Subject: Air balancer for loading castings, 80 a year

Hello,

We equip machining lines. Several customers lift iron castings of up to 100 kg into machining centres by hand or with a shared crane, and both cost them time and backs. We want a pillar-mounted air balancer: two arms that the operator swings by hand, and a powered hook.

It must carry 100 kg at 2.2 m from the pillar's centre, and also work at 0.35 m, all the way round without end stops. The hook must come down to 0.95 m above the floor and travel at least 1.25 m. A full load should rise at 0.1 m/s or more. Reckon with 200 lifts a day for ten years, in coolant mist and iron dust. The castings have no lifting eyes, only an open window with a 4 mm lip inside.

The posts have shop air at 6 bar on a 12 mm hose, and no electricity. The floor is 200 mm concrete. Keep within 600 x 600 mm on the floor, 3.7 m in height and 300 kg. Fork trucks pass, so only the hook and the hand control may hang below 2.4 m.

An arm must stay where it is left. At full reach, a sideways push of 25 N should move it, and the controls should need less than 15 N. If the air fails, the load stays up. If a hose tears, it may sink at 0.35 m/s at most. A snagged hook must never pull more than twice the rated load, yet each machine has to lift 125% at its proof test.

Our own welding and machining shop will build about 80 a year, for 4,500 euros each in parts and labour. There is no money for moulds or dies, and we can't bend thick pipe.

Regards,
Head of purchasing

---

## What the hook asks of the frame

The tool on the rope weighs about 8 kg, so a full load pulls 108 x 9.81 = 1,059 N. At 2,205 mm that is 2.3 kN m, and the arms' own weight adds about 0.75, so the pillar sees 3.1 kN m. A snagged hook is the worst case. I limit the rope to 1,693 N, which brings the pillar to 4.5 kN m.

## Getting all the way round

If the second arm ran above the first, its rope would strike the first arm on every turn. The second arm therefore hangs below. A straight first arm on a taller pillar would also work, but it puts the swivel joint half a metre higher, further from a fitter's reach. I choose a gooseneck: the swivel sits on a 2,550 mm pillar, and the pipe rises over the second arm. Its top is at about 3.29 m.

The links are 1,250 and 955 mm, which gives 2,205 mm stretched and 295 mm folded. Hoses looped outside the joints would need end stops, so the air passes through a rotary union in each hollow spindle.

## Lifting with air in a short arm

A cylinder pulling the rope directly needs 1,250 mm of stroke. Lying behind the elbow it would run into the riser, which is only 1,250 mm away. Reeved 2:1, a 700 mm stroke gives 1,400 mm at the hook, and the cylinder ends 819 mm behind the elbow. There it also balances part of the arm.

The rope runs from an anchor near the tip, round a sheave on a carriage inside the arm, and over a tip sheave. Air on the rod side draws the carriage back, so the rod is only in tension. With a 100 mm bore and a 25 mm rod the area is 7,363 mm2, and a full load needs 2 x 1,059 / 7,363 = 0.29 MPa, or 2.9 bar. An 80 mm bore would need 5.8 bar at the proof test, which leaves nothing for friction on a 6 bar supply.

The 4 mm rope breaks at 10 kN, 9.4 times the rated pull. A hatch near the tip lets the fitter inspect and change it.

## Holding, sinking and refusing

Two spring-closed valves in a hanging pendant let air in or out. With both shut, trapped air holds the load. A non-return valve in the pendant's inlet keeps it there if the supply fails.

- **Lifting:** a 1.5 mm jet passes about 117 l/min. At 3.9 bar absolute that is 0.5 l/s, so the piston moves at 68 mm/s and the hook at 0.14 m/s.
- **Torn hose:** a one-way 3 mm jet in the cylinder's port limits sinking to about 0.3 m/s.
- **Snagged hook:** at 6 bar the hook would pull 2.2 times its rating. A relief valve opens at 4.2 bar and passes the whole supply at 4.6, which leaves 1.65 times. At 4.2 bar the hook still lifts 1.5 times, enough for the proof test.

The empty hook must come down by itself. Its 8 kg make only 0.2 bar in the cylinder, so the tool body is a heavy steel turning and the piston seal is a low-friction type that breaks away below 0.08 bar.

## Pipe, spindles and welds

The pillar is 165 x 7 mm pipe in S235. In the worst case its full section sees 34 MPa, and the section through the hand hole about 53. Eight M20 anchors, bonded 125 mm deep on a 420 mm square, see at most about 5 kN each.

The weld at the riser's foot decides the gooseneck. A rated lift bends it by 981 N x 2.205 m. With a 7 mm wall the stress range is 90 MPa. For 500,000 lifts I allow about 83 MPa on a one-sided butt weld. A 9.5 mm wall gives 73 MPa, so the riser is heavy tube, bored out at the top to meet the elbow's 7 mm. Higher up, a full-length gusset shares the load. The bends are bought butt-weld elbows, since the shop can't bend such pipe.

Each joint has two tapered roller bearings back to back, set by a nut from below. The swivel's 70 mm journal sees 92 MPa at the rated load and 134 MPa on a snag, in S355. Lip seals, caps and grease nipples deal with mist and dust.

## Arms that stay put

Free bearings would let the arm drift on any slope. In each joint, disc springs press a bronze saddle on the spindle with 5,700 N. At a friction of 0.08 to 0.12 this holds 16 to 24 N m at the swivel and 12 to 19 at the elbow. The drag allows 0.3 degree of tilt at the swivel (16 N m / 3.1 kN m) and 0.6 at the elbow. The base therefore stands on levelling nuts, and the welding jig tilts the elbow spindle 0.2 degree against the droop. No motor is needed: the elbow's drag asks for 19 / 0.955 = 20 N at the hook.

## The second arm and its stay

The arm is 100 x 50 x 3.2 mm box tube, about 45 MPa at the rated load even without a stay. The weak place would be the eight M10 screws that clamp it to the elbow housing: on a snag each would have to hold 6.3 kN by friction, and about 4 kN is realistic. A turnbuckle stay takes this moment, at most 10.5 kN, or about 190 MPa at the rod's cross hole. It also sets the arm level.

## Making 80 a year

Laser-cut plate, sawn pipe, turning and milling need no dies. The cylinder covers come from square aluminium bar. Bearings, unions, seals, hook, sling and all valves but the pendant's two push valves and two speed needles are bought. Two bent and hardened claws hang in the sling, with rising tips that catch behind the casting's lip.

## Putting it together

The weldments are machined and painted first. The upper bearing and the seal go into each housing from above; the lower bearing, nut and union follow from below. The hose is drawn through the gooseneck on a wire. The cylinder and carriage slide into the arm from behind as one unit, and the sheave block from the tip. On site the pillar is levelled and grouted, then the gooseneck, arm, stay, hoses and tool follow. A hand hole behind the pillar gives access to the lower union.

## Check against the brief

The model that follows doesn't have the rope brake and the stop valve asked for below yet. Its release waits for both, and for the other changes, sums and tests named below.

- **100 kg at 2.2 m:** 2,205 mm by geometry; strength worked out as above, with the proof load to be tested.
- **Inner radius and rotation:** met for the hook, 295 mm and endless. Behind the pillar stands the air station. With its shut-off valve on a 100 mm nipple, the lever would reach 0.27 m from the centre and stop a casting over 160 mm wide at 0.35 m; a looped hose would reach 0.23 m. On a 40 mm nipple the lever reaches 0.22 m, and the hose drops from the regulator and bends straight into the pillar. At 0.35 m that leaves 130 mm from the rope. The drawn casting reaches 127 mm held square but 184 mm when it turns, so below 1.1 m the need is missed behind the pillar. The station must be moved or made slimmer, unless the buyer, still to be asked, can lift over it.
- **Hook height and travel:** the height is met, 0.85 m for 0.95 asked. The travel is 1,400 mm without the rope brake, which may take 150 mm of it at most; to be checked once the brake's size is known.
- **Lifting and sinking speed:** 0.14 and 0.3 m/s worked out, the first with the speed needles wide open; both to be tested once the needles are set.
- **Ten years' lifts:** 500,000 at 250 days a year, worked out only at the riser's foot. Other welds, the spindles' fillets, the rope, the seals and the stay rod, with about 110 MPa at its cross hole in each lift, must still be worked out before release.
- **Floor, height and headroom:** met, with a 500 mm base (limit 600), 3.29 m (limit 3.7), and the lowest hose end on the arm at 2.65 m (limit 2.4).
- **300 kg:** estimated at 205 to 235 kg; to be weighed.
- **Staying put:** I estimate 7 N m of drift at the elbow against 12 held; to be tested.
- **25 N push:** the drag takes up to 20 N, seals come on top; to be tested. A fully stretched arm must first be pushed sideways before it folds.
- **Controls under 15 N:** estimated at 12 N; to be tested.
- **Air failure:** held by trapped air; leakage to be tested.
- **Castings without eyes:** the claws' hold on the 4 mm lip is to be tested.
- **Air supply and floor:** met for the air, with a 12 mm inlet and no electric part. The anchors, 125 mm deep, fit in 200 mm of concrete; their hold at 5 kN each has to be worked out once the buyer names the concrete's class.
- **Mist and dust:** the joints are sealed; to be tested. The cylinder's idle side breathes through a gauze that lets mist and fine dust in; it needs a filter, still to be sized.
- **Snag limit and 125%:** 1.65 and 1.5 times worked out; to be tested.
- **4,500 euros:** not costed; parts and labour must be added up before release, rope brake and stop valve included. Bought elbows, plain S235 where stress is low, and the absence of dies serve it.

The weak spots of this simple air hoist can hurt someone, and two of them still need a part. A load lost at once lets the tool recoil at an estimated 3.5 to 5.6 m/s, as there is no rope brake. One must be added at the arm's tip, to grip the rope when it runs too fast; its grip, size and price have to be worked out, and a test must show how far the tool still flies up. A lever pressed home suddenly makes the load surge, and after release the hook may run on by 10 to 90 mm. The pendant's speed needles are therefore set slower and locked with their nuts, at a setting found by test that still lifts 100 kg at 0.1 m/s; the empty hook then sinks more slowly too. The run-on that is left must be measured. A casting's side could press bare levers, so a 3 mm guard plate on each side of the pendant stands 12 mm proud of them at the thumb. The need for a stop button is missed. A latching stop valve must go into the cylinder's line, to halt both ways; its type and place have to be worked out, as the pendant's two hose ends stand only 20 mm apart. Two clips on the rope's eye would be one short of what EN 13411-5 asks for, so a ferrule holds it, pressed on after reeving; changing the rope takes a press.

design.py (build123d, millimetres) builds the pieces and their assembly, and ends with product, the parts list, where each made piece names the folder of its shop programs. Its other words: bodies: what moves as one, the first standing still; joins: how the copies of a body hold; joints: a tree, each at 0 in the pose drawn; holds_by: the pair that keeps a setting, or hand, or load; stops: copies that meet at the end of a range; couples: gears, screws, belts and cables; followers: pushed along until they touch; springs: their two ends; cables: drawn only; order: each copy with the way it comes from, and how far; show: about six seconds of the product at work; stands: false if it is held, hung or bolted down; mounted: what a wall, door or bench holds; slack: loose by nature, but captive; carries: the load of its use; yearly: how many are made in a year; spec: the ratings, loads, sizes and flows of such a product; drives: what moves each axis; tools: tool points with their payload. Part 1 of 4:

FILE: design.py
"""Pillar-mounted pneumatic balancer: two hand-swung arms and an air-cylinder rope hoist, 100 kg at 2.2 m."""

from collections import namedtuple
from functools import cache
from math import acos, atan2, cos, degrees, hypot, pi, radians, sin, sqrt, tan
from types import SimpleNamespace

from build123d import *


# ---------------------------------------------------------------- threads
Thread = namedtuple("Thread", "d pitch core")
M4, M5, M6, M8 = Thread(4, 0.7, 3.3), Thread(5, 0.8, 4.2), Thread(6, 1, 5), Thread(8, 1.25, 6.8)
M10, M12, M16, M20 = Thread(10, 1.5, 8.5), Thread(12, 1.75, 10.2), Thread(16, 2, 14), Thread(20, 2.5, 17.5)
M5F, M8F, M10F, M20F, M30F = Thread(5, 0.5, 4.5), Thread(8, 1, 7), Thread(10, 1, 9), Thread(20, 1.5, 18.5), Thread(30, 1.5, 28.5)
G18, G14, G38 = Thread(9.73, 0.907, 8.8), Thread(13.16, 1.337, 11.8), Thread(16.66, 1.337, 15.25)  # ISO 228 G1/8, G1/4 and G3/8
PORT_DEPTH, FITTING_THREAD, FITTING_HEX, ELBOW_HIGH, ELBOW_REACH = 11, 8, 17, 21, 22
WELDED_PLAY = 0.5  # on the diameter of a pilot bore that is welded after it is cut

# ---------------------------------------------------------------- axes and pose
SWIVEL_ANGLE, ARM_ANGLE, PILLAR_ANGLE, TOOL_ANGLE, EYE_ANGLE = 128, 44.5, -12, 247, 310
FIRST_LINK, SECOND_LINK = 1250, 955
ARM_Z, STROKE, PISTON_OUT, REEVING = 2825, 700, 620, 2
EYE_Z, PENDANT_Z = 1317, 1368
PAYLOAD_KG, AIR_BAR = 100, 6
RELIEF_BAR, LIMIT_BAR = 4.2, 4.6  # the relief valve on the cylinder's line opens at the first, and passes the whole supply at the second

# ---------------------------------------------------------------- pillar
BASE_SIDE, BASE_T, BASE_CORNER, BASE_DRAIN = 500, 20, 30, 40
BASE_Z = 25  # the plate is set plumb on levelling nuts, then grouted; the grout isn't drawn
ANCHOR_PITCH, ANCHOR_HOLE, ANCHOR_TOP = 210, 24, 73  # M20 anchors on a 420 square
ANCHORS = [(i * ANCHOR_PITCH, j * ANCHOR_PITCH) for i in (-1, 0, 1) for j in (-1, 0, 1) if i or j]
RIB_COUNT, RIB_W, RIB_H, RIB_NOSE, RIB_SNIPE, PLATE_T = 8, 140, 200, 20, 15, 10
PILLAR_D, PILLAR_WALL, PILLAR_TOP = 165, 7, 2550
FLANGE_D, FLANGE_T, PILLAR_FLANGE_T, FLANGE_PCD, FLANGE_BOLTS, FLANGE_HOLE = 205, 20, 24, 180, 6, 13.5
FLANGE_PILOT, FLANGE_SOCKET, FLANGE_THREAD, FLANGE_DRILL = 120, 3, 15.5, 19  # the threads are blind, and stay out of the pillar's weld
PLUG_TURN, PLUG_SEAT, GREASE_WAY = -97, 17, 6  # the plug in the upper flange's rim lets old grease out
PILLAR_Z = BASE_Z + BASE_T
PILLAR_L = PILLAR_TOP - PILLAR_FLANGE_T + FLANGE_SOCKET - PILLAR_Z
HAND_HOLE_Z, HAND_HOLE_D = 2430, 70  # behind the pillar, level with the plug of the swivel's union
FLANGE_HOLES = [(FLANGE_PCD / 2 * cos(2 * pi * k / FLANGE_BOLTS), FLANGE_PCD / 2 * sin(2 * pi * k / FLANGE_BOLTS)) for k in range(FLANGE_BOLTS)]
AIR_Z, AIR_Y, GROMMET_Z, GROMMET_D = 998, 125, 835, 20  # regulator and grommet
MOUNT_W, MOUNT_H, MOUNT_PITCH = 90, 40, 70  # the regulator's plate behind the pillar
REGULATOR_W, NIPPLE_L, BALL_VALVE_L = 53, 24, 57  # the short nipple keeps the valve's lever within 220 of the pillar's centre
BALL_VALVE_X = REGULATOR_W / 2 + NIPPLE_L + BALL_VALVE_L / 2
OUTLET_X = -REGULATOR_W / 2 - ELBOW_HIGH
OUTLET_R, GROMMET_TURN = hypot(OUTLET_X, AIR_Y), degrees(atan2(AIR_Y, OUTLET_X))  # the hose goes in right below the regulator's outlet, without a loop

# ---------------------------------------------------------------- gooseneck
PIPE_D, PIPE_WALL, BEND_R, BEND_Z = 76.2, 7, 95.3, 3158
RISER_WALL, RISER_TAPER = 9.5, 13  # the riser's foot takes the whole moment; its top is bored out to the elbow's wall
RUN_Z, RUN_L, BEAD = BEND_Z + BEND_R, FIRST_LINK - 2 * BEND_R, 3
GUSSET_X, GUSSET_Z, GUSSET_R, GUSSET_FOOT_R, GUSSET_SNIPE = 118, 3133, 250, 30, (112, 50)
FOOT_RIB_W, FOOT_RIB_H, ELBOW_RIB_W, ELBOW_RIB_H = 24, 52, 13, 42

# ---------------------------------------------------------------- the two swing joints, measured down from each housing's top
HOUSING_L, COLLAR_GAP, COLLAR_TOP, SPINDLE_BORE, UNION_THREAD, CAP_T = 234, 2, 20, M20F.core, 12, 5
Bearing = namedtuple("Bearing", "code bore wide cup grams")  # tapered roller bearings; the upper one of a joint has the larger bore, since the moment peaks there
SWIVEL = SimpleNamespace(top=2718, d=127, collar=102, wall=RISER_WALL, spigot=20, od=100, big=Bearing(32914, 70, 20, 16, 490), small=Bearing(32013, 65, 23, 17.5, 630),
                         shoulder=80, seal=10, lower=185, thread=Thread(65, 2, 63), nut=(85, 12), key=8, cap=119.5, cap_pcd=110)
ELBOW = SimpleNamespace(top=BEND_Z - COLLAR_TOP, d=96, collar=86, wall=PIPE_WALL, spigot=4, od=80, big=Bearing(32911, 55, 17, 14, 280), small=Bearing(32010, 50, 20, 15.5, 370),
                        shoulder=65, seal=8, lower=141, thread=Thread(50, 1.5, 48.5), nut=(70, 11), key=6, cap=100, cap_pcd=90)
LOCK_T, LOCK_HOLES, NUT_HOLES, WRENCH_HOLE = 3, 18, 4, 5  # a keyed washer is screwed to each nut from the housing's mouth, and locks it in steps of 10 degrees
for joint in (SWIVEL, ELBOW):
    joint.upper = joint.seal + 3  # top of the upper cone
    joint.seat = joint.upper + joint.big.wide  # shoulder under the upper cup
    joint.foot = joint.lower + joint.small.wide  # underside of the lower cone
    joint.lock = joint.foot + joint.nut[1] + LOCK_T  # underside of the tab washer
    joint.end = joint.lock + 1
    joint.lock_r = (joint.thread.d + joint.nut[0]) / 4  # circle of the holes in nut and washer
    joint.waist = joint.big.bore - 0.6  # between the journals; ground, since the drag runs on it
    joint.cap_screws = [(joint.cap_pcd / 2 * cos(a), joint.cap_pcd / 2 * sin(a)) for a in (pi / 4 + k * pi / 2 for k in range(4))]
CUP_FIT, CONE_PRESS, CONE_SLIDE, KEYWAY_DEEP, TAKE_UP, CAP_THREAD, NIPPLE_DOWN = 0.02, 0.03, 0.01, 3, 3, 9, 100
JOURNAL_R, STEP_ABOVE, FUNNEL_L = 1, 4, 18  # the largest fillet that the cones clear; the step to the lower journal; a funnel for the hose
DRAG_TURN, DRAG_DOWN, DRAG_L, DRAG_GAP = 43, 80, 48, 2  # a friction drag on the far side of each housing keeps its arm where it is left
DRAG_PAD, DRAG_STEM, DRAG_SLOT, DRAG_FLATS, DRAG_NUT = (25.2, 14), 12, 2, (24, 8), (45, 7)
# Sixteen disc springs in pairs, 28.4 free, give 5700 N over 3.2 mm. Greased, at a friction of 0.08 to 0.12, the pad holds 12 to 19 N m at the elbow and 16 to 24 at the swivel.
DRAG_SPRING = (12.2, 25, 25.2)
DRAG_BORE = (DRAG_PAD[0] + 0.1, DRAG_PAD[1] + DRAG_SPRING[2] - DRAG_GAP)
SWIVEL_TURN = 90 - DRAG_TURN  # of the swivel's housing on its flange
RISER_Z = SWIVEL.top + COLLAR_TOP
UNION_D, UNION_SIDE, UNION_FLATS = 28, 24, 30  # the body, its flats and the stem's hexagon: a deep socket passes over the body
UNION_HEX, UNION_L, UNION_PORT, OUTLET_HOLE, OUTLET_L = 7.5, 44, 36, 20, 49
OUTLET_D = 14
OUTLET_BUSH = (OUTLET_D - 0.5, OUTLET_HOLE + 0.6, 10)  # turns the union's body with the housing, and gives where the two are out of line
OUTLET_DOWN = ELBOW.end + UNION_HEX + UNION_PORT
BELT_D, PAD_H, PAD_W = 100, 100, 56  # the elbow housing's thicker foot, and the two pads on it
PAD_LIP, PAD_LEAD, CHEEK_PLAY = (3, 4), 2, 0.1  # the cheeks ride up a chamfer, 0.1 clear on each side, and stop under a lip

# ---------------------------------------------------------------- second arm: x out from the elbow axis, z up from the arm's centre line
HOUSING_TOP = ELBOW.top - ARM_Z
PAD_Z = HOUSING_TOP - HOUSING_L
CHEEK_T, CHEEK_HOLE = 8, 11
PAD_SCREWS = [(x, z) for x in (-14, 14) for z in (23, 81)]
END_X, END_SIDE, END_T, END_BEVEL, PILOT_D, PILOT_L = PAD_W / 2, 140, 25, 8, 55, 18  # pilot to ISO 15552
PAD_FACE = END_SIDE / 2 - CHEEK_T - CHEEK_PLAY
ARM_W, ARM_H, ARM_WALL, ARM_R, ARM_TIP = 50, 100, 3.2, 6, 1000
ARM_X = END_X + END_T
ARM_FLOOR, ARM_SIDE = ARM_WALL - ARM_H / 2, ARM_WALL - ARM_W / 2  # inside; as sold the tube may be only 92.2 x 42.5 there, and its seam goes on top
WINDOW_X, WINDOW_D, HATCH, HATCH_PITCH = 820, 76, (92, 84, 2), (76, 68)  # in the far side, to reeve and inspect the rope
HATCH_SCREWS = [(i * HATCH_PITCH[0] / 2, j * HATCH_PITCH[1] / 2) for i in (-1, 1) for j in (-1, 1)]
STAY_TOP, STAY_FOOT, LUG_T, LUG_R, STAY_PAD = (92, 270), (880, 110), 12, 15, (110, 36, 6)
STAY_PAD_X = 875
TOMMY_HOLE = 5  # half way along the stay, to turn it by
CLEVIS_SIDE, CLEVIS_L, CLEVIS_SLOT, CLEVIS_NOSE, STAY_IN, STAY_THREAD = 24, 48, 24, 14, 18, 42  # DIN 71752 G12x24
STAY_SPAN = Vector(STAY_FOOT) - Vector(STAY_TOP)
STAY_L = round(STAY_SPAN.length - 2 * (CLEVIS_L - STAY_IN))
HOSE_BLOCK_X, HOSE_BLOCK, HOSE_PITCH, HOSE_PORT_DOWN, AIRWAY = 684, (40, ARM_W, 60), 25, 30, 6
FLOW_VALVE_X, FLOW_VALVE_W, FLOW_VALVE_PORT, FLOW_VALVE_EARS = 190, 48, 17, 48
VALVE_PAD = (62, 36, 6)  # the tube's wall is too thin to tap

# ---------------------------------------------------------------- rope and sheaves
ROPE_D, SHEAVE_D, SHEAVE_PITCH_R, SHEAVE_W, SHEAVE_LIP, GROOVE_R, GROOVE_FLANK = 4, 80, 37, 21, 1.5, 2.1, 20
SHEAVE_BEARING, SPACER, SPACER_FIT = (15, 32, 9), (20, 2), 0.01  # 6002; a collared sleeve is pressed into each
PIN_D, PIN_L, PIN_HEAD, PIN_FIT = 12, 36, (16, 2), 0.03
FORK_GAP, FORK_LEAD = 2 * (SHEAVE_BEARING[2] + SPACER[1]) + 0.4, 0.8
TIP_X = SECOND_LINK - SHEAVE_PITCH_R
BLOCK_X0, BLOCK_X1 = 864 - TIP_X, ARM_TIP - 2 - TIP_X  # the sheave block, from its pin
BLOCK_W, BLOCK_H, BLOCK_EDGE = 42, 90, 2.5  # it seats on the tube's floor and near wall only, and is 1.6 and 3.6 clear of the others
BRIDGE_L, BRIDGE_TOP, BLOCK_WALL_X, SLOT_R = 11, -30, SHEAVE_D / 2 + 3, 6.5
TERMINAL_SHANK, TERMINAL_HEAD, ANCHOR_SLOT, TERMINAL_LIFT = (6.5, 26), (11, 7), 6.8, 13  # the terminal lifts out of its slot, and leaves by the hatch
BLOCK_SCREWS = [(x - TIP_X, z) for x in (880, 980) for z in (-24, 24)]  # the first is long, and shuts the terminal in its slot
KEEPER_AT, KEEPER_D, KEEPER_L, ANCHOR_SCREW_X = (26, 35), 5, 40, BLOCK_X0 + BRIDGE_L / 2
GUIDE, GUIDE_HOLE, GUIDE_X, ROPE_HOLE = (86, 46, 8), 8, SECOND_LINK - 3, 16
GUIDE_SCREWS, GUIDE_THREAD = [(x, y) for x in (-32, 32) for y in (-15, 15)], 11
CARRIAGE_BACK, CARRIAGE_L, CARRIAGE_WEB, CARRIAGE_H, FORK_R = SHEAVE_D / 2 + 2, 22, 19, 88, 20
CARRIAGE_KEEPERS = [(-20, z) for z in (-38.5, 38.5)]  # 0.9 off the sheave's rim, so that a slack rope stays in its groove
ROLLER_D, ROLLER_W, ROLLER_Z, AXLE_D, AXLE_L = 22, 10.5, 34.3, 8, 40  # 1.5 clear of the raw tube on each side, and 0.8 of the smallest
ROLLER_X = -CARRIAGE_BACK - CARRIAGE_L / 2

# ---------------------------------------------------------------- cylinder, with the mounting face and rod of ISO 15552 for a 100 bore
BORE, BARREL_WALL, ROD_D, COVER_SIDE, COVER_R, TIE_PITCH = 100, 4, 25, 115, 5, 89
HEAD_L, REAR_L, COVER_SPIGOT, PISTON_L, HUB_D, HUB_L = 58, 38, 8, 32, 36, 20
SKIRT_D, SKIRT_BORE, SKIRT_L, REAR_CUSHION_GROOVE = 46, 35, 27, (55, -4, 5)  # the air cushion at the top of the lift, round the piston's nut
BUMPER, BUMPER_OUT = (70, 90, 8), 3  # stops the piston behind that cushion
LOWERING_JET = 3  # a one-way restrictor in the head's port: the rated load sinks at 0.3 m/s at most
VENT_WAY, BREATHER, BREATHER_SUNK = 8, (12, 6), 2  # the idle side is open to the air, through a gauze sunk in its port
ROD_GROUND = ROD_D - 0.06  # 24.97 (f7) once it is chromed, in a bush of 25 H7
BARREL_L = STROKE + PISTON_L + 2 * COVER_SPIGOT + BUMPER_OUT
BARREL_X = END_X - HEAD_L - BARREL_L
TIES = [(i * TIE_PITCH / 2, j * TIE_PITCH / 2) for i in (-1, 1) for j in (-1, 1)]
RING_GROOVE = (96, 2.4, 3.3)
CUSHION_D, CUSHION_END, CUSHION_GROOVE, BUSH, ROD_SEAL = 38, -22, (45, -63, 5), (30, 25), (35, 8)
ROD_SEAL_Z = 5
SNAP_GROOVE = (37, ROD_SEAL_Z + ROD_SEAL[1], 1.6)  # its ring holds the rod seal against the air
HEAD_PORT_Z, NEEDLE_Z, NEEDLE_THREAD, NEEDLE_SEAT, BYPASS_R, BYPASS_D, PORT_WAY = -28, -49, 14, 28, 33, 3, 7
TIE_IN, TIE_THREAD, HEAD_THREAD, TIE_NUT_L, NUT_SEAT, NUT_CORNER, TIE_HOLE = 18, 24, 21, 22, 19, 27, 10.5
TIE_START = TIE_NUT_L - REAR_L - 12
TIE_L = TIE_IN + BARREL_L - TIE_START
REAR_BORE, REAR_BORE_END, REAR_PORT_Z, REAR_BOSS, REAR_RIB, REAR_RIM, REAR_POCKET = SKIRT_D + 2, -20, -13, 52, 9, 5, 8
SEAL_GROOVE, BAND_GROOVE, PISTON_RING = (88, 19, 6), (97, 4, 10.2), (19.3, 2.7)
PISTON_LEAD_IN = (1.1, 20, 0.3)  # length, angle and edge radius at the mouth of the O-ring's seat, to ISO 3601-2
ROD_L, ROD_NOSE, ROD_TAIL, TAIL_THREAD, ROD_RELIEF = 765, 33, PISTON_L + HUB_L + 25, 29, 2
PISTON_X = BARREL_X + COVER_SPIGOT + BUMPER_OUT + PISTON_OUT
BUMPER_Z = COVER_SPIGOT + BUMPER_OUT - BUMPER[2]
ROD_X = PISTON_X + PISTON_L + HUB_L
JAM_NUT_X = ROD_X + ROD_L + ROD_RELIEF
CARRIAGE_X = JAM_NUT_X + 10 + CARRIAGE_L + CARRIAGE_BACK

# ---------------------------------------------------------------- tool, measured from the pin in the rope's eye
THIMBLE_D, THIMBLE_R, THIMBLE_W, EYE_PIN, HOOK_PIN = 28, 12, 10, 10, 12
EYE_D, EYE_TOP, EYE_FOOT, EYE_FLATS, EYE_SLOT, EYE_FLOOR, EYE_END = 34, 17, -23.7, 28, 10.6, -16, -82
TOOL_D, CONE_D, CONE_TOP, TOOL_TOP, TOOL_L, TOOL_BORE, TOOL_BORE_L, TOOL_SPIGOT = 98, 62, -24, -47, 110, 50, 60, 4
THRUST, THRUST_Z = (20, 35, 10), -45  # 51104
CASTLE_HEX, CASTLE_H, NUT_PIN = 16, 22, (4, 28)  # DIN 935 M20x1.5, with a spring pin through the shank
NUT_PIN_Z = THRUST_Z - THRUST[2] - (CASTLE_HEX + CASTLE_H) / 2
TOOL_PCD, TOOL_SCREW_Z, TOOL_THREAD = 76, -38, 14
TOOL_SCREWS = [(TOOL_PCD / 2 * cos(k * pi / 2), TOOL_PCD / 2 * sin(k * pi / 2)) for k in range(4)]
BOSS_D, BOSS_END, BOSS_FLATS, BOSS_SLOT, BOSS_FLOOR, HOOK_Z = 56, -225, 44, 17, -180, -205
HANDLE_Z, HANDLE_ANGLE, HANDLE_THREAD = -99, 52, 15
HOOK_R, HOOK_BAR, HOOK_BOWL = 26, 16, -88
MASTER_D, MASTER_R, MASTER_STRAIGHT = 8, 19, 25  # the sling's master link
SLING_D, SLING_ANGLE, SLING_LEG, SLING_EYE = 5, 24, 215, 9
CLAW_D, CLAW_R, CLAW_SPLAY, CLAW_LEG, CLAW_BEND, CLAW_TIP = 8, 12, 12, 105, 130, 26  # the tips rise, and catch behind the casting's lips
CASTING_L, CASTING_W, CASTING_H, CASTING_WALL, CASTING_LIP, CASTING_RING, CASTING_RING_X = 270, 225, 160, 12, 4, 200, -35

# ---------------------------------------------------------------- pendant, measured from the middle of its top; the levers are on its far side
PENDANT, PENDANT_COVER_T, CHANNEL_W, CHANNEL_Y, GRIP_Y, GRIP_THREAD = (50, 46, 66), 4, 41.6, 13, -4, 13
PENDANT_SCREWS, PENDANT_THREAD = [(0, -10), (-16, -54), (16, -54)], 9.5
VALVE_X, VALVE_DOWN, SEAT_Y, CHAMBER_D, THROAT_D, COVER_RING = 12, 26, -7, 12, 7, (15.5, 1.15)
CHAMBER_L = SEAT_Y + PENDANT[1] / 2
SUPPLY_PORT, CYLINDER_PORT, PENDANT_WAY, SILENCER_L = (-14, -14), (0, 0), 5, 5
LIFTING_JET = 1.5  # the way from the supply's port to the UP valve: it passes 117 l/min at most
SPEED_DOWN, SPEED_THREAD, SPEED_SEAT, SPEED_WAY, SPEED_OUT = 38, 9.5, 17, 4.5, 12  # the two speed needles, one in each side
GLAND_IN, GLAND_OUT, GLAND_FLATS, GLAND_WASHER, GLAND_RELIEF = 8, 4, 14, 1, (8.5, -0.5, 1.5)  # each needle turns in a gland, and goes into it from inside
GLAND_BORE, GLAND_STOP = 6.5, -1  # the needle's O-ring stays in this plain bore from shut to wide open, 3 mm, where its collar meets the bore's end
SPEED_COLLAR, SPEED_GROOVE, SPEED_RELIEF, SPEED_CONE, SPEED_SLOT = 4.2, (4.1, -4, 2), (4.2, GLAND_STOP, 1.5), (5, 1.5, 4), (1.2, 1.5)
SPEED_TIP = -SPEED_SEAT - 0.5
LEVER_X, LEVER_W, LEVER_L, LEVER_T, LEVER_REST, ARROW_DOWN, ARROW_R, ARROW_DEEP = 10.3, 20, 88, 4, 12, 70, 8, 0.8
PIVOT_OUT, PIVOT_DOWN, PIVOT_D, LEVER_HUB = 5, 8, 4, 6  # the thumb, 75 from the pin, has 4 to 1 on the stem
PIVOT_SEAT, PIVOT_BORE = PIVOT_D - 0.02, PIVOT_D + 0.2  # a solid dowel, tight in both cheeks and free in the levers
LEVER_HEEL = round((PIVOT_OUT - LEVER_T * cos(radians(LEVER_REST))) / sin(radians(LEVER_REST)), 1)  # meets the block at rest
LEVER_SWING = round(LEVER_REST + degrees(acos(LEVER_T / hypot(PIVOT_OUT, PENDANT[2] - PIVOT_DOWN)) - atan2(PENDANT[2] - PIVOT_DOWN, PIVOT_OUT)), 1)  # until its blade meets the block
POPPET_HEAD, POPPET_SEAL, POPPET_NECK, POPPET_TAIL, STEM_SEAL, CROWN_R = (10, 3), (5.5, 1.7), (3.5, 12.5), 7, (11, 4), 7
POPPET_CONE = [(THROAT_D - 0.05, 0.7), (6.7, 2.4), (5.4, 4)]  # opens to 3 mm2 over 10 mm of the thumb's travel, for inching, and to 14 mm2 over 5 more
VALVE_LIFT, STEM_PLAY = 4.2, 0.1
STEM_TIP = round(CHANNEL_Y + PIVOT_OUT - SEAT_Y + CROWN_R - STEM_PLAY + ((VALVE_DOWN - PIVOT_DOWN) * sin(radians(LEVER_REST)) - LEVER_T - CROWN_R) / cos(radians(LEVER_REST)), 1)
SPRING_D, SPRING_WIRE, SPRING_COILS, SPRING_FREE = 9.5, 0.9, 4, 16.5  # 13 N when shut
SPRING_L = CHAMBER_L - POPPET_SEAL[1] - POPPET_HEAD[1]
HOSE_D, STRAP_COUNT, STRAP_FIRST, STRAP_STEP = 11, 5, 280, 200  # the two hoses, and the straps that bundle them
HOSE_TAIL_L = 62
GUARD_T, GUARD_THREAD, GUARD_SCREWS = 3, 8.5, [(17, 6.5), (57, 6.5)]  # the levers' guards, measured down and out
GUARD_EDGE = [(8, 0, 3), (27, 0), (27, 11, 2), (49, 11, 2), (49, 0), (64, 0, 3), (100, 20, 5), (100, 46, 8), (60, 46, 10), (8, 27, 5)]

FOOT = (Align.CENTER, Align.CENTER, Align.MIN)
HUNG = (Align.CENTER, Align.CENTER, Align.MAX)


# ================================================================ sketches and features that many pieces share
def half_section(*corners):
    """The outline of a round piece from corners (diameter, z) or (diameter, z, chamfer)."""
    plain, points = [Vector(c[0] / 2, c[1]) for c in corners], []
    for k, corner in enumerate(corners):
        sides = (plain[k - 1], plain[(k + 1) % len(plain)])
        points += [plain[k] + (side - plain[k]).normalized() * corner[2] for side in sides] if len(corner) > 2 else [plain[k]]
    with BuildSketch(Plane.XZ) as outline:
        with BuildLine():
            Polyline(*points, close=True)
        make_face()
    return outline.sketch


def plate_outline(*corners):
    """A flat outline from corners (x, y) or (x, y, radius)."""
    with BuildSketch() as outline:
        with BuildLine():
            Polyline(*[c[:2] for c in corners], close=True)
        make_face()
        for x, y, r in (c for c in corners if len(c) > 2):
            fillet(outline.vertices().sort_by_distance((x, y, 0))[0], r)
    return outline.sketch


def hexagon(flats, z=0):
    with BuildSketch(Plane.XY.offset(z)) as outline:
        RegularPolygon(flats / 2, 6, major_radius=False)
    return outline.sketch


def rope_groove(pitch_r, rim_d):
    """A round-bottomed groove whose flanks open toward the rim."""
    centre, a, out = pitch_r - ROPE_D / 2 + GROOVE_R, radians(GROOVE_FLANK), rim_d / 2 + 1
    r, z = centre - GROOVE_R * sin(a), GROOVE_R * cos(a)
    mouth = z + (out - r) * tan(a)
    with BuildSketch(Plane.XZ) as outline:
        with BuildLine():
            ThreePointArc((r, -z), (centre - GROOVE_R, 0), (r, z))
            Polyline((r, z), (out, mouth), (out, -mouth), (r, -z))
        make_face()
    return outline.sketch


def band(inner, outer, z, wide):
    return half_section((inner, z), (outer, z), (outer, z + wide), (inner, z + wide))


def facing(at, normal):
    """The place of a hole or a fastener: its z points out of the face."""
    return Plane(origin=at, z_dir=normal).location


def radial(turn, radius, z):
    """A place on the side of a round piece: its z points outward, and its x down."""
    return Rot(0, 0, turn) * Pos(radius, 0, z) * Rot(0, 90, 0)


def drilled(d, depth):
    Cylinder(d / 2, depth, align=HUNG, mode=Mode.SUBTRACT)


def drill_depth(thread, depth):
    return round(depth + 3 * thread.pitch)


def tapped(thread, depth):
    drilled(thread.d, depth)
    drilled(thread.core, drill_depth(thread, depth))


# ================================================================ pillar
def make_base_plate():
    with BuildPart() as plate:
        with BuildSketch():
            RectangleRounded(BASE_SIDE, BASE_SIDE, BASE_CORNER)
            Circle(BASE_DRAIN / 2, mode=Mode.SUBTRACT)
            with Locations(*ANCHORS):
                Circle(ANCHOR_HOLE / 2, mode=Mode.SUBTRACT)
        extrude(amount=BASE_T)
    return plate.part


def make_base_rib():
    with BuildPart() as rib:
        extrude(plate_outline((RIB_SNIPE, 0), (RIB_W, 0), (RIB_W, RIB_NOSE), (RIB_NOSE, RIB_H), (0, RIB_H), (0, RIB_SNIPE)), PLATE_T, dir=(0, 0, 1))
    return rib.part


def pipe(d, wall, length):
    with BuildPart() as tube:
        with BuildSketch():
            Circle(d / 2)
            Circle(d / 2 - wall, mode=Mode.SUBTRACT)
        extrude(amount=length)
    return tube.part


def make_pillar():
    with BuildPart() as pillar:
        add(pipe(PILLAR_D, PILLAR_WALL, PILLAR_L))
        for turn, z, d in ((GROMMET_TURN, GROMMET_Z, GROMMET_D), (90, HAND_HOLE_Z, HAND_HOLE_D)):
            with Locations(radial(turn, PILLAR_D / 2, z - PILLAR_Z)):
                drilled(d, 3 * PILLAR_WALL)  # the air hose goes in at the first, and is plugged in through the second
    return pillar.part


def make_pillar_flange():
    bore, socket, top = FLANGE_PILOT + WELDED_PLAY, PILLAR_D + 0.6, PILLAR_FLANGE_T
    with BuildPart() as flange:
        revolve(half_section((bore, FLANGE_SOCKET, 0.5), (socket, FLANGE_SOCKET), (socket, 0, 1), (FLANGE_D, 0, 1), (FLANGE_D, top, 1), (bore, top, 1)), Axis.Z)
        with Locations(*[(x, y, top) for x, y in FLANGE_HOLES]):
            drilled(M12.d, FLANGE_THREAD)
            drilled(M12.core, FLANGE_DRILL)
    return flange.part


def make_regulator_plate():
    with BuildPart() as plate:
        with BuildSketch():
            RectangleRounded(MOUNT_W, MOUNT_H, 5)
            with GridLocations(MOUNT_PITCH, 0, 2, 1):
                Circle(M6.d / 2, mode=Mode.SUBTRACT)
        extrude(amount=PLATE_T)
    return plate.part


# ================================================================ swing joints
def make_swivel_flange():
    bore = FLANGE_PILOT + 0.1
    with BuildPart() as flange:
        revolve(half_section((bore, 0, 0.5), (FLANGE_D, 0, 1), (FLANGE_D, FLANGE_T, 1), (bore, FLANGE_T, 1)), Axis.Z)
        with Locations(*[(x, y, FLANGE_T) for x, y in FLANGE_HOLES]):
            drilled(FLANGE_HOLE, FLANGE_T)
        with Locations(radial(PLUG_TURN, FLANGE_D / 2, FLANGE_T / 2)):
            tapped(G14, PORT_DEPTH)
            CounterSinkHole(GREASE_WAY / 2, PLUG_SEAT / 2, FLANGE_D / 4, counter_sink_angle=90)
    return flange.part


def drag_way(radius):
    """A place on the drag's axis, from the top of its housing; z points outward."""
    return radial(DRAG_TURN, radius, -DRAG_DOWN)


def grease_way(radius):
    """A place on the grease plug's axis, from the top of the swivel's housing."""
    return radial(PLUG_TURN - SWIVEL_TURN, radius, PILLAR_TOP + FLANGE_T / 2 - SWIVEL.top)


def housing(j, *outside):
    """A housing with two cup seats, back to back, the grease hole and the drag's thread between them, and the cap's threads."""
    seat, waist, mouth, relief = j.od - CUP_FIT, j.od - 10, j.od + 0.6, j.lower + j.small.cup + 2
    with BuildPart() as body:
        revolve(half_section(*outside, (mouth, -HOUSING_L, 0.5), (mouth, -relief - 1), (seat, -relief), (seat, -j.lower), (waist, -j.lower),
                             (waist, -j.seat), (seat, -j.seat), (seat, 0, 1)), Axis.Z)
        with Locations(*[facing((x, y, -HOUSING_L), (0, 0, -1)) for x, y in j.cap_screws]):
            tapped(M4, CAP_THREAD)
        with Locations(facing((j.d / 2, 0, -NIPPLE_DOWN), (1, 0, 0))):
            drilled(M8F.d, j.d / 4)
        with Locations(drag_way(j.d / 2)):
            drilled(M30F.d, j.d / 4)
    return body.part


def make_swivel_housing():
    shoulder = PILLAR_TOP + FLANGE_T - SWIVEL.top
    with BuildPart() as body:
        add(housing(SWIVEL, (SWIVEL.d, 0, 2), (SWIVEL.d, shoulder), (FLANGE_PILOT, shoulder), (FLANGE_PILOT, -HOUSING_L, 1)))
        with Locations(grease_way(FLANGE_PILOT / 2)):
            drilled(GREASE_WAY, FLANGE_PILOT / 4)
    return body.part


def make_elbow_housing():
    belt = PAD_H - HOUSING_L
    with BuildPart() as body:
        add(housing(ELBOW, (ELBOW.collar + 2, 0), (ELBOW.d, -10), (ELBOW.d, belt + 2), (BELT_D, belt), (BELT_D, -HOUSING_L, 0.5)))
        with Locations(facing((BELT_D / 2, 0, -OUTLET_DOWN), (1, 0, 0))):
            drilled(OUTLET_HOLE, BELT_D / 4)
    return body.part


def spindle(j):
    """A hollow spindle: weld spigot with the hose's funnel, collar, seal land, two journals, and the lock nut's thread with its keyway. The thread runs on under the lower cone, for take-up."""
    spigot, top, tight, sliding = PIPE_D - 2 * j.wall - 0.5, COLLAR_TOP + j.spigot, j.big.bore + CONE_PRESS, j.small.bore - CONE_SLIDE
    with BuildPart() as shaft:
        revolve(half_section((SPINDLE_BORE, top - FUNNEL_L), (spigot - 4, top), (spigot, top, 1), (spigot, COLLAR_TOP), (j.collar, COLLAR_TOP, 2), (j.collar, COLLAR_GAP, 1),
                             (j.shoulder, COLLAR_GAP), (j.shoulder, -j.upper, 1), (tight, -j.upper), (tight, -j.seat - 2), (j.waist, -j.seat - 4), (j.waist, 2 * STEP_ABOVE - j.lower),
                             (sliding, STEP_ABOVE - j.lower), (sliding, -j.end, j.thread.pitch), (SPINDLE_BORE, -j.end)), Axis.Z)
        for d, z in ((tight, -j.upper), (j.shoulder, COLLAR_GAP)):
            fillet(shaft.edges().filter_by_position(Axis.Z, z - 0.01, z + 0.01).filter_by(lambda edge: abs(edge.radius - d / 2) < 0.01), JOURNAL_R)
        with Locations(facing((0, 0, -j.end), (0, 0, -1))):
            drilled(M20F.d, UNION_THREAD + 4)
        with BuildSketch(Plane.YZ.offset(j.small.bore / 2 - KEYWAY_DEEP)):
            SlotCenterPoint((0, -j.end), (0, -j.foot), j.key + 0.2)
        extrude(amount=KEYWAY_DEEP + 1, mode=Mode.SUBTRACT)
    return shaft.part


def make_swivel_spindle():
    return spindle(SWIVEL)


def make_elbow_spindle():
    return spindle(ELBOW)


def bearing_nut(j):
    """It bears on the lower cone with its top. A pin wrench takes the plain holes, and the tab washer's two screws a pair of the tapped ones."""
    d, high = j.nut
    with BuildPart() as part:
        revolve(half_section((j.thread.d, 0), (d, 0, 0.8), (d, high, 0.8), (j.thread.d, high)), Axis.Z)
        for size, first in ((M4.d, 0), (WRENCH_HOLE, 180 / NUT_HOLES)):
            with Locations((0, 0, high)), PolarLocations(j.lock_r, NUT_HOLES, first):
                drilled(size, high)
    return part.part


def make_swivel_nut():
    return bearing_nut(SWIVEL)


def make_elbow_nut():
    return bearing_nut(ELBOW)


def tab_washer(j):
    """It lies flat under the nut, with its tab in the spindle's keyway. Nothing on it is bent."""
    with BuildPart() as washer:
        with BuildSketch():
            Circle(j.nut[0] / 2)
            Circle(j.thread.d / 2 + 0.2, mode=Mode.SUBTRACT)
            with Locations((j.thread.d / 2 - KEYWAY_DEEP + 0.5, 0)):
                Rectangle(KEYWAY_DEEP, j.key - 0.2, align=(Align.MIN, Align.CENTER))
            with PolarLocations(j.lock_r, LOCK_HOLES, 90):
                Circle(2.25, mode=Mode.SUBTRACT)
        extrude(amount=LOCK_T)
    return washer.part


def make_swivel_tab_washer():
    return tab_washer(SWIVEL)


def make_elbow_tab_washer():
    return tab_washer(ELBOW)


def dust_cap(j):
    with BuildPart() as cap:
        Cylinder(j.cap / 2, CAP_T, align=FOOT)
        with Locations(*[(x, y, CAP_T) for x, y in j.cap_screws]):
            drilled(4.5, CAP_T)
    return cap.part


def make_swivel_cap():
    with BuildPart() as cap:
        add(dust_cap(SWIVEL))
        with BuildSketch():
            RectangleRounded(UNION_SIDE + 1.5, UNION_D + 1.5, 2)  # keeps the union's body from turning
        extrude(amount=CAP_T, mode=Mode.SUBTRACT)
    return cap.part


def make_elbow_cap():
    return dust_cap(ELBOW)


def make_drag_screw():
    """Its hollow nose, at z = 0, holds the pad and the disc springs; the pad's stem passes through its end."""
    guide, (flats, high) = DRAG_SPRING[0], DRAG_FLATS
    with BuildPart() as screw:
        revolve(half_section((DRAG_BORE[0], 0, 0.4), (M30F.d, 0, 1), (M30F.d, DRAG_L, 1), (guide, DRAG_L), (guide, DRAG_BORE[1]), DRAG_BORE), Axis.Z)
        with Locations((0, 0, DRAG_L)), GridLocations(0, flats + M30F.d, 1, 2):
            Box(M30F.d, M30F.d, high, align=HUNG, mode=Mode.SUBTRACT)
    return screw.part


def drag_pad(j):
    """A saddle, hollowed along x to the spindle's waist. The slot in its stem is held upright while the screw is run in; the drag is set when their ends are flush."""
    (d, back), r, end = DRAG_PAD, j.waist / 2, DRAG_GAP + DRAG_L
    with BuildPart() as pad:
        revolve(half_section((0, -r), (d, -r), (d, back, 0.5), (DRAG_STEM, back), (DRAG_STEM, end, 0.8), (0, end)), Axis.Z)
        with BuildSketch(Plane.YZ), Locations((0, -r)):
            Circle(r)
        extrude(amount=d, both=True, mode=Mode.SUBTRACT)
        with Locations((0, 0, end)):
            Box(DRAG_STEM, DRAG_SLOT, DRAG_SLOT, align=HUNG, mode=Mode.SUBTRACT)
    return pad.part


def make_drag_pad():
    return drag_pad(ELBOW)


def make_swivel_drag_pad():
    return drag_pad(SWIVEL)


# ================================================================ gooseneck
def make_riser():
    """Its foot is bevelled and welded right through, with the spindle's spigot as backing; the bevel is drawn filled"""
    length, bore = BEND_Z - RISER_Z, PIPE_D - 2 * RISER_WALL
    with BuildPart() as riser:
        revolve(half_section((bore, 0), (PIPE_D, 0), (PIPE_D, length), (PIPE_D - 2 * PIPE_WALL, length), (bore, length - RISER_TAPER)), Axis.Z)
    return riser.part


def make_top_run():
    return pipe(PIPE_D, PIPE_WALL, RUN_L)


def make_gusset():
    """One plate under the whole gooseneck; its origin is on the swivel axis, level with the riser's foot."""
    r, top, knee, low = PIPE_D / 2, RUN_Z - PIPE_D / 2 - RISER_Z, BEND_Z - RISER_Z, GUSSET_Z - RISER_Z
    with BuildPart() as gusset:
        with BuildSketch():
            add(plate_outline((r, 0), (GUSSET_X, 0, GUSSET_FOOT_R), (GUSSET_X, low, GUSSET_R), (FIRST_LINK - GUSSET_SNIPE[0], low), (FIRST_LINK - GUSSET_SNIPE[1], knee),
                              (FIRST_LINK - r, knee), (FIRST_LINK - r, top, BEND_R - r - 0.01), (r, top, BEND_R - r)))
            with Locations((r, knee + BEAD), (BEND_R - BEAD, top), (FIRST_LINK - BEND_R + BEAD, top), (FIRST_LINK - r, knee + BEAD)):
                Circle(BEAD + 1, mode=Mode.SUBTRACT)  # clears the butt welds
        extrude(amount=PLATE_T)
    return gusset.part


def make_foot_rib():
    step, drop = (SWIVEL.collar - PIPE_D) / 2 + 0.3, COLLAR_TOP - COLLAR_GAP - 2
    with BuildPart() as rib:
        extrude(plate_outline((0, 0), (step, 0), (step, -drop), (FOOT_RIB_W, -drop, 6), (FOOT_RIB_W, FOOT_RIB_H / 2, 20), (8, FOOT_RIB_H, 4), (0, FOOT_RIB_H)), PLATE_T, dir=(0, 0, 1))
    return rib.part


def make_elbow_rib():
    step, drop, notch = (ELBOW.collar - PIPE_D) / 2 + 0.3, COLLAR_TOP - COLLAR_GAP - 2, 2 * BEAD + 1
    with BuildPart() as rib:
        extrude(plate_outline((BEAD - 0.5, 0), (step, 0), (step, -drop), (ELBOW_RIB_W, -drop, 3), (ELBOW_RIB_W, 0, 20), (4, ELBOW_RIB_H, 2), (0, ELBOW_RIB_H), (0, notch), (BEAD - 0.5, notch)),
                PLATE_T, dir=(0, 0, 1))
    return rib.part


# ================================================================ second arm
def make_housing_pad():
    with BuildPart() as pad:
        with BuildSketch():
            Rectangle(PAD_W, PAD_FACE, align=(Align.CENTER, Align.MIN))
            Circle(BELT_D / 2, mode=Mode.SUBTRACT)
        extrude(amount=PAD_H)
        chamfer(pad.edges().filter_by(Axis.X).group_by(Axis.Z)[0].sort_by(Axis.Y)[-1], PAD_LEAD)
        with Locations((0, PAD_FACE, PAD_H)):
            Box(PAD_W, *PAD_LIP, align=(Align.CENTER, Align.MIN, Align.MAX))
        with Locations(*[facing((x, PAD_FACE, z), (0, 1, 0)) for x, z in PAD_SCREWS]):
            drilled(M10.d, PAD_FACE)
    return pad.part


def make_upper_lug():
    root = ELBOW.d / 2 - STAY_TOP[0]
    with BuildPart() as lug:
        with BuildSketch():
            add(plate_outline((root, -26), (LUG_R, -LUG_R + 1, LUG_R - 3), (LUG_R, LUG_R - 1, LUG_R - 3), (root, 26)))
            Circle(M12.d / 2 + 0.05, mode=Mode.SUBTRACT)
        extrude(amount=LUG_T)
    return lug.part


def make_cheek():
    top, half = PAD_Z + PAD_H - PAD_LIP[1], END_SIDE / 2
    with BuildPart() as cheek:
        with BuildSketch():
            add(plate_outline((0, -half, 4), (END_X, -half), (END_X, top, 4), (-END_X, top, 4), (-END_X, half, 40)))
            with Locations(*[(x, PAD_Z + z) for x, z in PAD_SCREWS]):
                Circle(CHEEK_HOLE / 2, mode=Mode.SUBTRACT)
        extrude(amount=CHEEK_T)
    return cheek.part


def make_end_plate():
    """Its z runs along the arm and its x points down, as on the cylinder's pieces."""
    with BuildPart() as plate:
        Box(END_SIDE, END_SIDE, END_T, align=FOOT)
        chamfer(plate.edges().filter_by(Axis.Y).group_by(Axis.Z)[-1].sort_by(Axis.X)[0], END_BEVEL)
        with BuildSketch():
            RectangleRounded(ARM_H - 2 * ARM_WALL, ARM_W - 2 * ARM_WALL, 4.5)  # the carriage passes here
            with Locations(*TIES):
                Circle(CHEEK_HOLE / 2)
        extrude(amount=END_T, mode=Mode.SUBTRACT)
        with Locations(facing((0, 0, 0), (0, 0, -1))):
            drilled(PILOT_D + WELDED_PLAY, PILOT_L + 1)
    return plate.part


def arm_holes():
    """The arm tube's holes, as (place, outward normal, diameter)."""
    floor = -ARM_H / 2
    return [*[((TIP_X + x - ARM_X, -ARM_W / 2, z), (0, -1, 0), 9) for x, z in BLOCK_SCREWS],
            *[((GUIDE_X + x - ARM_X, y, floor), (0, 0, -1), 5.5) for x, y in GUIDE_SCREWS],
            ((TIP_X + ANCHOR_SCREW_X - ARM_X, 0, floor), (0, 0, -1), 5.5),
            ((SECOND_LINK - ARM_X, 0, floor), (0, 0, -1), ROPE_HOLE)]


def make_arm_tube():
    with BuildPart() as tube:
        with BuildSketch(Plane.YZ):
            RectangleRounded(ARM_W, ARM_H, ARM_R)
            RectangleRounded(ARM_W - 2 * ARM_WALL, ARM_H - 2 * ARM_WALL, ARM_R - ARM_WALL, mode=Mode.SUBTRACT)
        extrude(amount=ARM_TIP - ARM_X)
        for at, normal, d in arm_holes():
            with Locations(facing(at, normal)):
                drilled(d, ARM_WALL + 1)
        with BuildSketch(Plane.XZ), Locations((WINDOW_X - ARM_X, 0)):
            Circle(WINDOW_D / 2)
            with Locations(*HATCH_SCREWS):
                Circle(M4.d / 2)
        extrude(amount=-ARM_W, mode=Mode.SUBTRACT)
    return tube.part


def make_hatch():
    with BuildPart() as hatch:
        with BuildSketch():
            RectangleRounded(*HATCH[:2], 8)
            with Locations(*HATCH_SCREWS):
                Circle(2.25, mode=Mode.SUBTRACT)
        extrude(amount=HATCH[2])
    return hatch.part


def make_stay_pad():
    with BuildPart() as pad:
        with BuildSketch():
            RectangleRounded(*STAY_PAD[:2], 4)
        extrude(amount=STAY_PAD[2])
    return pad.part


def make_valve_pad():
    with BuildPart() as pad:
        with BuildSketch():
            RectangleRounded(*VALVE_PAD[:2], 4)
            with GridLocations(FLOW_VALVE_EARS, 0, 2, 1):
                Circle(M4.d / 2, mode=Mode.SUBTRACT)
        extrude(amount=VALVE_PAD[2])
    return pad.part


def make_stay_lug():
    root = ARM_H / 2 + STAY_PAD[2] - STAY_FOOT[1]
    with BuildPart() as lug:
        with BuildSketch():
            add(plate_outline((-26, root), (44, root), (12, LUG_R, 13), (-LUG_R, LUG_R, 13)))
            Circle(M12.d / 2 + 0.05, mode=Mode.SUBTRACT)
        extrude(amount=LUG_T)
    return lug.part


def threaded_rod(thread, length):
    with BuildPart() as rod:
        revolve(half_section((0, 0), (thread.d, 0, 0.75 * thread.pitch), (thread.d, length, 0.75 * thread.pitch), (0, length)), Axis.Z)
    return rod.part


def make_stay_rod():
    """A turnbuckle rod: right-hand thread at z = 0, left-hand at the far end."""
    with BuildPart() as rod:
        add(threaded_rod(M12, STAY_L))
        with Locations(facing((M12.d / 2, 0, STAY_L / 2), (1, 0, 0))):
            drilled(TOMMY_HOLE, M12.d)
    return rod.part


def make_hose_block():
    """Two elbow passages, each from a port in the rear face to a port underneath. The far one, the cylinder's, runs on to the relief valve in the front face."""
    length, width, high = HOSE_BLOCK
    with BuildPart() as block:
        Box(length, width, high, align=HUNG)
        for y in (-HOSE_PITCH / 2, HOSE_PITCH / 2):
            with Locations(facing((-length / 2, y, -HOSE_PORT_DOWN), (-1, 0, 0))):
                tapped(G14, PORT_DEPTH)
                drilled(AIRWAY, length / 2 + AIRWAY)
            with Locations(facing((0, y, -high), (0, 0, -1))):
                tapped(G14, PORT_DEPTH)
                drilled(AIRWAY, high - HOSE_PORT_DOWN + AIRWAY)
        with Locations(facing((length / 2, HOSE_PITCH / 2, -HOSE_PORT_DOWN), (1, 0, 0))):
            tapped(G14, PORT_DEPTH)
    return block.part

def make_sheave_block():
    """Closes the arm's tip: two walls for the sheave's pin, and a slotted bridge that anchors the rope."""
    with BuildPart() as block:
        with Locations((BLOCK_X0, ARM_SIDE, ARM_FLOOR)):
            Box(BLOCK_X1 - BLOCK_X0, BLOCK_W, BLOCK_H, align=Align.MIN)
        chamfer(block.edges().filter_by(Axis.X), BLOCK_EDGE)
        with BuildSketch(), Locations((BLOCK_X0 + BRIDGE_L, 0)):
            RectangleRounded(BLOCK_WALL_X - BLOCK_X0 - BRIDGE_L, FORK_GAP, SLOT_R, align=(Align.MIN, Align.CENTER))
        extrude(amount=BLOCK_H, both=True, mode=Mode.SUBTRACT)
        with BuildSketch(Plane.YZ.offset(BLOCK_X0)), Locations((0, BRIDGE_TOP)):
            RectangleRounded(FORK_GAP, BLOCK_H, SLOT_R, align=(Align.CENTER, Align.MIN))
        extrude(amount=BRIDGE_L + SLOT_R, mode=Mode.SUBTRACT)
        with BuildSketch(Plane.XY.offset(ARM_FLOOR + BLOCK_H)), Locations((BLOCK_WALL_X + FORK_LEAD, 0)):
            RectangleRounded(2 * (BLOCK_WALL_X - BLOCK_X0), FORK_GAP + 2 * FORK_LEAD, SLOT_R + FORK_LEAD, align=(Align.MAX, Align.CENTER))
        extrude(amount=-FORK_LEAD - 1, taper=45, mode=Mode.SUBTRACT)
        with BuildSketch(Plane.XZ):
            Circle(PIN_D / 2)
            with Locations(KEEPER_AT):
                Circle(KEEPER_D / 2)
            with Locations(*BLOCK_SCREWS):
                Circle(M8.d / 2)
        extrude(amount=BLOCK_W, both=True, mode=Mode.SUBTRACT)
        with Locations(facing((0, ARM_SIDE, 0), (0, -1, 0))):
            drilled(PIN_HEAD[0] + 1, -ARM_SIDE - PIN_L / 2)
        with Locations(facing((0, -PIN_L / 2, 0), (0, -1, 0))):
            CounterSinkHole(PIN_D / 2, PIN_D / 2 + 0.5, 2, counter_sink_angle=90)
        with BuildSketch(Plane.YZ.offset(BLOCK_X0)):
            SlotCenterPoint((0, BRIDGE_TOP), (0, -SHEAVE_PITCH_R), ANCHOR_SLOT)
        extrude(amount=BRIDGE_L + 1, mode=Mode.SUBTRACT)
        with Locations(facing((ANCHOR_SCREW_X, 0, ARM_FLOOR), (0, 0, -1))):
            drilled(M5.d, BRIDGE_TOP - ARM_FLOOR + 1)
        with Locations(*[facing((GUIDE_X - TIP_X + x, y, ARM_FLOOR), (0, 0, -1)) for x, y in GUIDE_SCREWS]):
            tapped(M4, GUIDE_THREAD)
    return block.part


def make_rope_guide():
    with BuildPart() as guide:
        with BuildSketch():
            RectangleRounded(*GUIDE[:2], 4)
        extrude(amount=GUIDE[2])
        with Locations((SECOND_LINK - GUIDE_X, 0, GUIDE[2])):
            CounterSinkHole(GUIDE_HOLE / 2, GUIDE_HOLE / 2 + 3, counter_sink_angle=90)
        with Locations(*[(x, y, GUIDE[2]) for x, y in GUIDE_SCREWS]):
            CounterSinkHole(2.25, 4.5, counter_sink_angle=90)
    return guide.part


def make_sheave():
    seat, half = SHEAVE_BEARING[1] - CUP_FIT, SHEAVE_W / 2
    with BuildPart() as sheave:
        revolve(half_section((seat - 4, -half), (SHEAVE_D, -half, 1), (SHEAVE_D, half, 1), (seat, half, 0.7), (seat, SHEAVE_LIP - half), (seat - 4, SHEAVE_LIP - half)), Axis.Z)
        revolve(rope_groove(SHEAVE_PITCH_R, SHEAVE_D), Axis.Z, mode=Mode.SUBTRACT)
    return sheave.part


def make_sheave_pin():
    """Pressed in until its head stops it."""
    d, half = PIN_D + PIN_FIT, PIN_L / 2
    with BuildPart() as pin:
        revolve(half_section((0, -half), (d, -half, 1), (d, half), (PIN_HEAD[0], half), (PIN_HEAD[0], half + PIN_HEAD[1], 0.5), (0, half + PIN_HEAD[1])), Axis.Z)
    return pin.part


def make_sheave_spacer():
    """Its collar bears on the inner ring at z = 0, and its chamfer leads the sheave into the fork."""
    bore, d, end = PIN_D + 0.1, SHEAVE_BEARING[0] + SPACER_FIT, 0.5 - SHEAVE_BEARING[2]
    with BuildPart() as spacer:
        revolve(half_section((bore, end), (d, end, 0.5), (d, 0), (SPACER[0], 0), (*SPACER, FORK_LEAD), (bore, SPACER[1])), Axis.Z)
    return spacer.part


def make_carriage():
    """A fork for the moving sheave and its two keepers, with a web above and below for the rollers."""
    back, wing, top = -CARRIAGE_BACK - CARRIAGE_L, -SHEAVE_D / 2, CARRIAGE_H / 2
    half = [(back, FORK_R), (wing, FORK_R, 8.5), (wing, top), (-14, top, 8), (FORK_R, 12, 8)]
    with BuildPart() as fork:
        extrude(Plane.XZ * plate_outline(*[(x, -z, *r) for x, z, *r in half], *half[::-1]), PIN_L / 2, both=True)
        extrude(Plane.XZ * plate_outline((back, -top, 6), (wing, -top), (wing, top), (back, top, 6)), CARRIAGE_WEB / 2, both=True)
        slot = [(-CARRIAGE_BACK, FORK_GAP / 2), (FORK_R - FORK_LEAD, FORK_GAP / 2), (FORK_R + 1, FORK_GAP / 2 + FORK_LEAD + 1)]
        extrude(plate_outline(*[(x, -y) for x, y in slot], *slot[::-1]), CARRIAGE_H, both=True, mode=Mode.SUBTRACT)
        with BuildSketch(Plane.XZ):
            with Locations((ROLLER_X, ROLLER_Z), (ROLLER_X, -ROLLER_Z)):
                Circle(AXLE_D / 2)
            with Locations(*CARRIAGE_KEEPERS):
                Circle(KEEPER_D / 2)
        extrude(amount=PIN_L, both=True, mode=Mode.SUBTRACT)
        with Locations(facing((0, -PIN_L / 2, 0), (0, -1, 0))):
            CounterSinkHole(PIN_D / 2, PIN_D / 2 + 0.5, PIN_L, counter_sink_angle=90)
        with Locations(facing((back, 0, 0), (-1, 0, 0))):
            drilled(M20F.d, CARRIAGE_L + 1)
    return fork.part


def make_roller():
    bore = AXLE_D + 0.1
    with BuildPart() as roller:
        revolve(half_section((bore, 0), (ROLLER_D, 0, 0.5), (ROLLER_D, ROLLER_W, 3), (bore, ROLLER_W)), Axis.Z)
    return roller.part


# ================================================================ cylinder: z runs toward the arm's tip, x points down
def make_barrel():
    d = BORE + 2 * BARREL_WALL
    with BuildPart() as barrel:
        revolve(half_section((BORE, 0, 1), (d, 0), (d, BARREL_L), (BORE, BARREL_L, 1)), Axis.Z)
    return barrel.part


def cover_outline():
    with BuildSketch() as outline:
        RectangleRounded(COVER_SIDE, COVER_SIDE, COVER_R)
    return outline.sketch


def needle_bore():
    drilled(M8F.d, NEEDLE_THREAD)
    drilled(M8F.core, NEEDLE_SEAT)
    drilled(BYPASS_D, COVER_SIDE / 2)


def make_cylinder_head():
    """Its origin is on the mounting face. Air comes in from below; the needle on the side meters the cushion's bypass."""
    end, half, spigot, pilot = -HEAD_L - COVER_SPIGOT, COVER_SIDE / 2, BORE - 0.15, PILOT_D - 0.08
    with BuildPart() as head:
        extrude(cover_outline(), -HEAD_L)
        revolve(half_section((0, end), (spigot, end, 1), (spigot, -HEAD_L), (pilot, -HEAD_L), (pilot, PILOT_L, 1), (0, PILOT_L)), Axis.Z)
        revolve(half_section((0, end), (CUSHION_D + 2, end), (CUSHION_D, end + 1), (CUSHION_D, CUSHION_END), (BUSH[0] + 1, CUSHION_END), (BUSH[0], CUSHION_END + 0.5),
                             (BUSH[0], CUSHION_END + BUSH[1]), (ROD_D + 0.5, CUSHION_END + BUSH[1]), (ROD_D + 0.5, ROD_SEAL_Z),
                             (ROD_SEAL[0], ROD_SEAL_Z), (ROD_SEAL[0], PILOT_L - 0.7), (ROD_SEAL[0] + 1.4, PILOT_L), (0, PILOT_L)), Axis.Z, mode=Mode.SUBTRACT)
        revolve(band(RING_GROOVE[0], BORE, -HEAD_L - RING_GROOVE[1], -RING_GROOVE[2]), Axis.Z, mode=Mode.SUBTRACT)
        for groove in (CUSHION_GROOVE, SNAP_GROOVE):
            revolve(band(0, *groove), Axis.Z, mode=Mode.SUBTRACT)
        with Locations(*TIES):
            drilled(M10.core, HEAD_L)
            drilled(M10.d, HEAD_THREAD)
        with Locations(*[facing((x, y, -HEAD_L), (0, 0, -1)) for x, y in TIES]):
            drilled(M10.d, HEAD_THREAD)
        with Locations(facing((half, 0, HEAD_PORT_Z), (1, 0, 0))):
            tapped(G14, PORT_DEPTH)
            drilled(PORT_WAY, half)
        with Locations(facing((0, -half, NEEDLE_Z), (0, -1, 0))):
            needle_bore()
        with Locations(facing((0, -BYPASS_R, end), (0, 0, -1))):
            drilled(BYPASS_D, NEEDLE_Z - end)
    return head.part


def rear_pockets():
    """Four pockets between the rear cap's boss, its diagonal ribs and its nut seats."""
    with BuildSketch() as pockets:
        Rectangle(COVER_SIDE - 2 * REAR_RIM, COVER_SIDE - 2 * REAR_RIM)
        Circle(REAR_BOSS / 2, mode=Mode.SUBTRACT)
        for angle in (45, -45):
            Rectangle(2 * COVER_SIDE, REAR_RIB, rotation=angle, mode=Mode.SUBTRACT)
        with GridLocations(COVER_SIDE, COVER_SIDE, 2, 2):
            Rectangle(2 * NUT_CORNER, 2 * NUT_CORNER, mode=Mode.SUBTRACT)
        fillet(pockets.vertices(), 3.5)
    return pockets.sketch


def make_rear_cap():
    """Its origin is on the face that meets the barrel. It breathes from below; the needle on the far side meters the cushion's bypass."""
    half, back = COVER_SIDE / 2, Plane.XY.offset(-REAR_L)
    with BuildPart() as cap:
        extrude(cover_outline(), -REAR_L)
        revolve(half_section((0, 0), (BORE - 0.15, 0), (BORE - 0.15, COVER_SPIGOT, 1), (0, COVER_SPIGOT)), Axis.Z)
        revolve(band(RING_GROOVE[0], BORE, *RING_GROOVE[1:]), Axis.Z, mode=Mode.SUBTRACT)
        with Locations((0, 0, COVER_SPIGOT)):
            drilled(BUMPER[1] - 0.5, COVER_SPIGOT - BUMPER_Z)
        revolve(half_section((0, REAR_BORE_END), (REAR_BORE, REAR_BORE_END), (REAR_BORE, BUMPER_Z - 0.5), (REAR_BORE + 1, BUMPER_Z), (0, BUMPER_Z)), Axis.Z, mode=Mode.SUBTRACT)
        revolve(band(0, *REAR_CUSHION_GROOVE), Axis.Z, mode=Mode.SUBTRACT)
        extrude(back * rear_pockets(), REAR_POCKET, dir=(0, 0, 1), mode=Mode.SUBTRACT)
        with BuildSketch(back):
            Circle(REAR_BOSS / 2 - 8)
        extrude(amount=2, mode=Mode.SUBTRACT)
        with Locations(*[facing((x, y, -REAR_L), (0, 0, -1)) for x, y in TIES]):
            drilled(NUT_SEAT, TIE_NUT_L)
            drilled(TIE_HOLE, REAR_L)
        with Locations(facing((half, 0, REAR_PORT_Z), (1, 0, 0))):
            tapped(G38, PORT_DEPTH)
            drilled(VENT_WAY, half)
        with Locations(facing((0, half, REAR_PORT_Z), (0, 1, 0))):
            needle_bore()
        with Locations((0, BYPASS_R, BUMPER_Z)):
            drilled(BYPASS_D, BUMPER_Z - REAR_PORT_Z)
    return cap.part


def make_tie_rod():
    return threaded_rod(M10, TIE_L)


def make_piston():
    d, bore, nose = BORE - 0.6, M16.d + 0.05, PISTON_L + HUB_L
    lead, angle, edge_r = PISTON_LEAD_IN
    mouth = PISTON_RING[0] + 2 * lead * tan(radians(angle))
    with BuildPart() as piston:
        revolve(half_section((bore, 0, 0.5), (SKIRT_BORE, 0), (SKIRT_BORE, -SKIRT_L, 0.5), (SKIRT_D - 2, -SKIRT_L), (SKIRT_D, 3 - SKIRT_L), (SKIRT_D, 0),
                             (d, 0, 1), (d, PISTON_L, 1), (HUB_D, PISTON_L), (HUB_D, nose - 5), (HUB_D - 2.5, nose),
                             (mouth, nose), (PISTON_RING[0], nose - lead), (PISTON_RING[0], nose - PISTON_RING[1]), (bore, nose - PISTON_RING[1])), Axis.Z)
        fillet(piston.edges().filter_by(GeomType.CIRCLE).filter_by_position(Axis.Z, nose - lead - 0.01, nose + 0.01).filter_by(lambda edge: edge.radius < mouth / 2 + 0.01), edge_r)
        for root, z, wide in (SEAL_GROOVE, BAND_GROOVE):
            revolve(band(root, BORE, z, wide), Axis.Z, mode=Mode.SUBTRACT)
    return piston.part
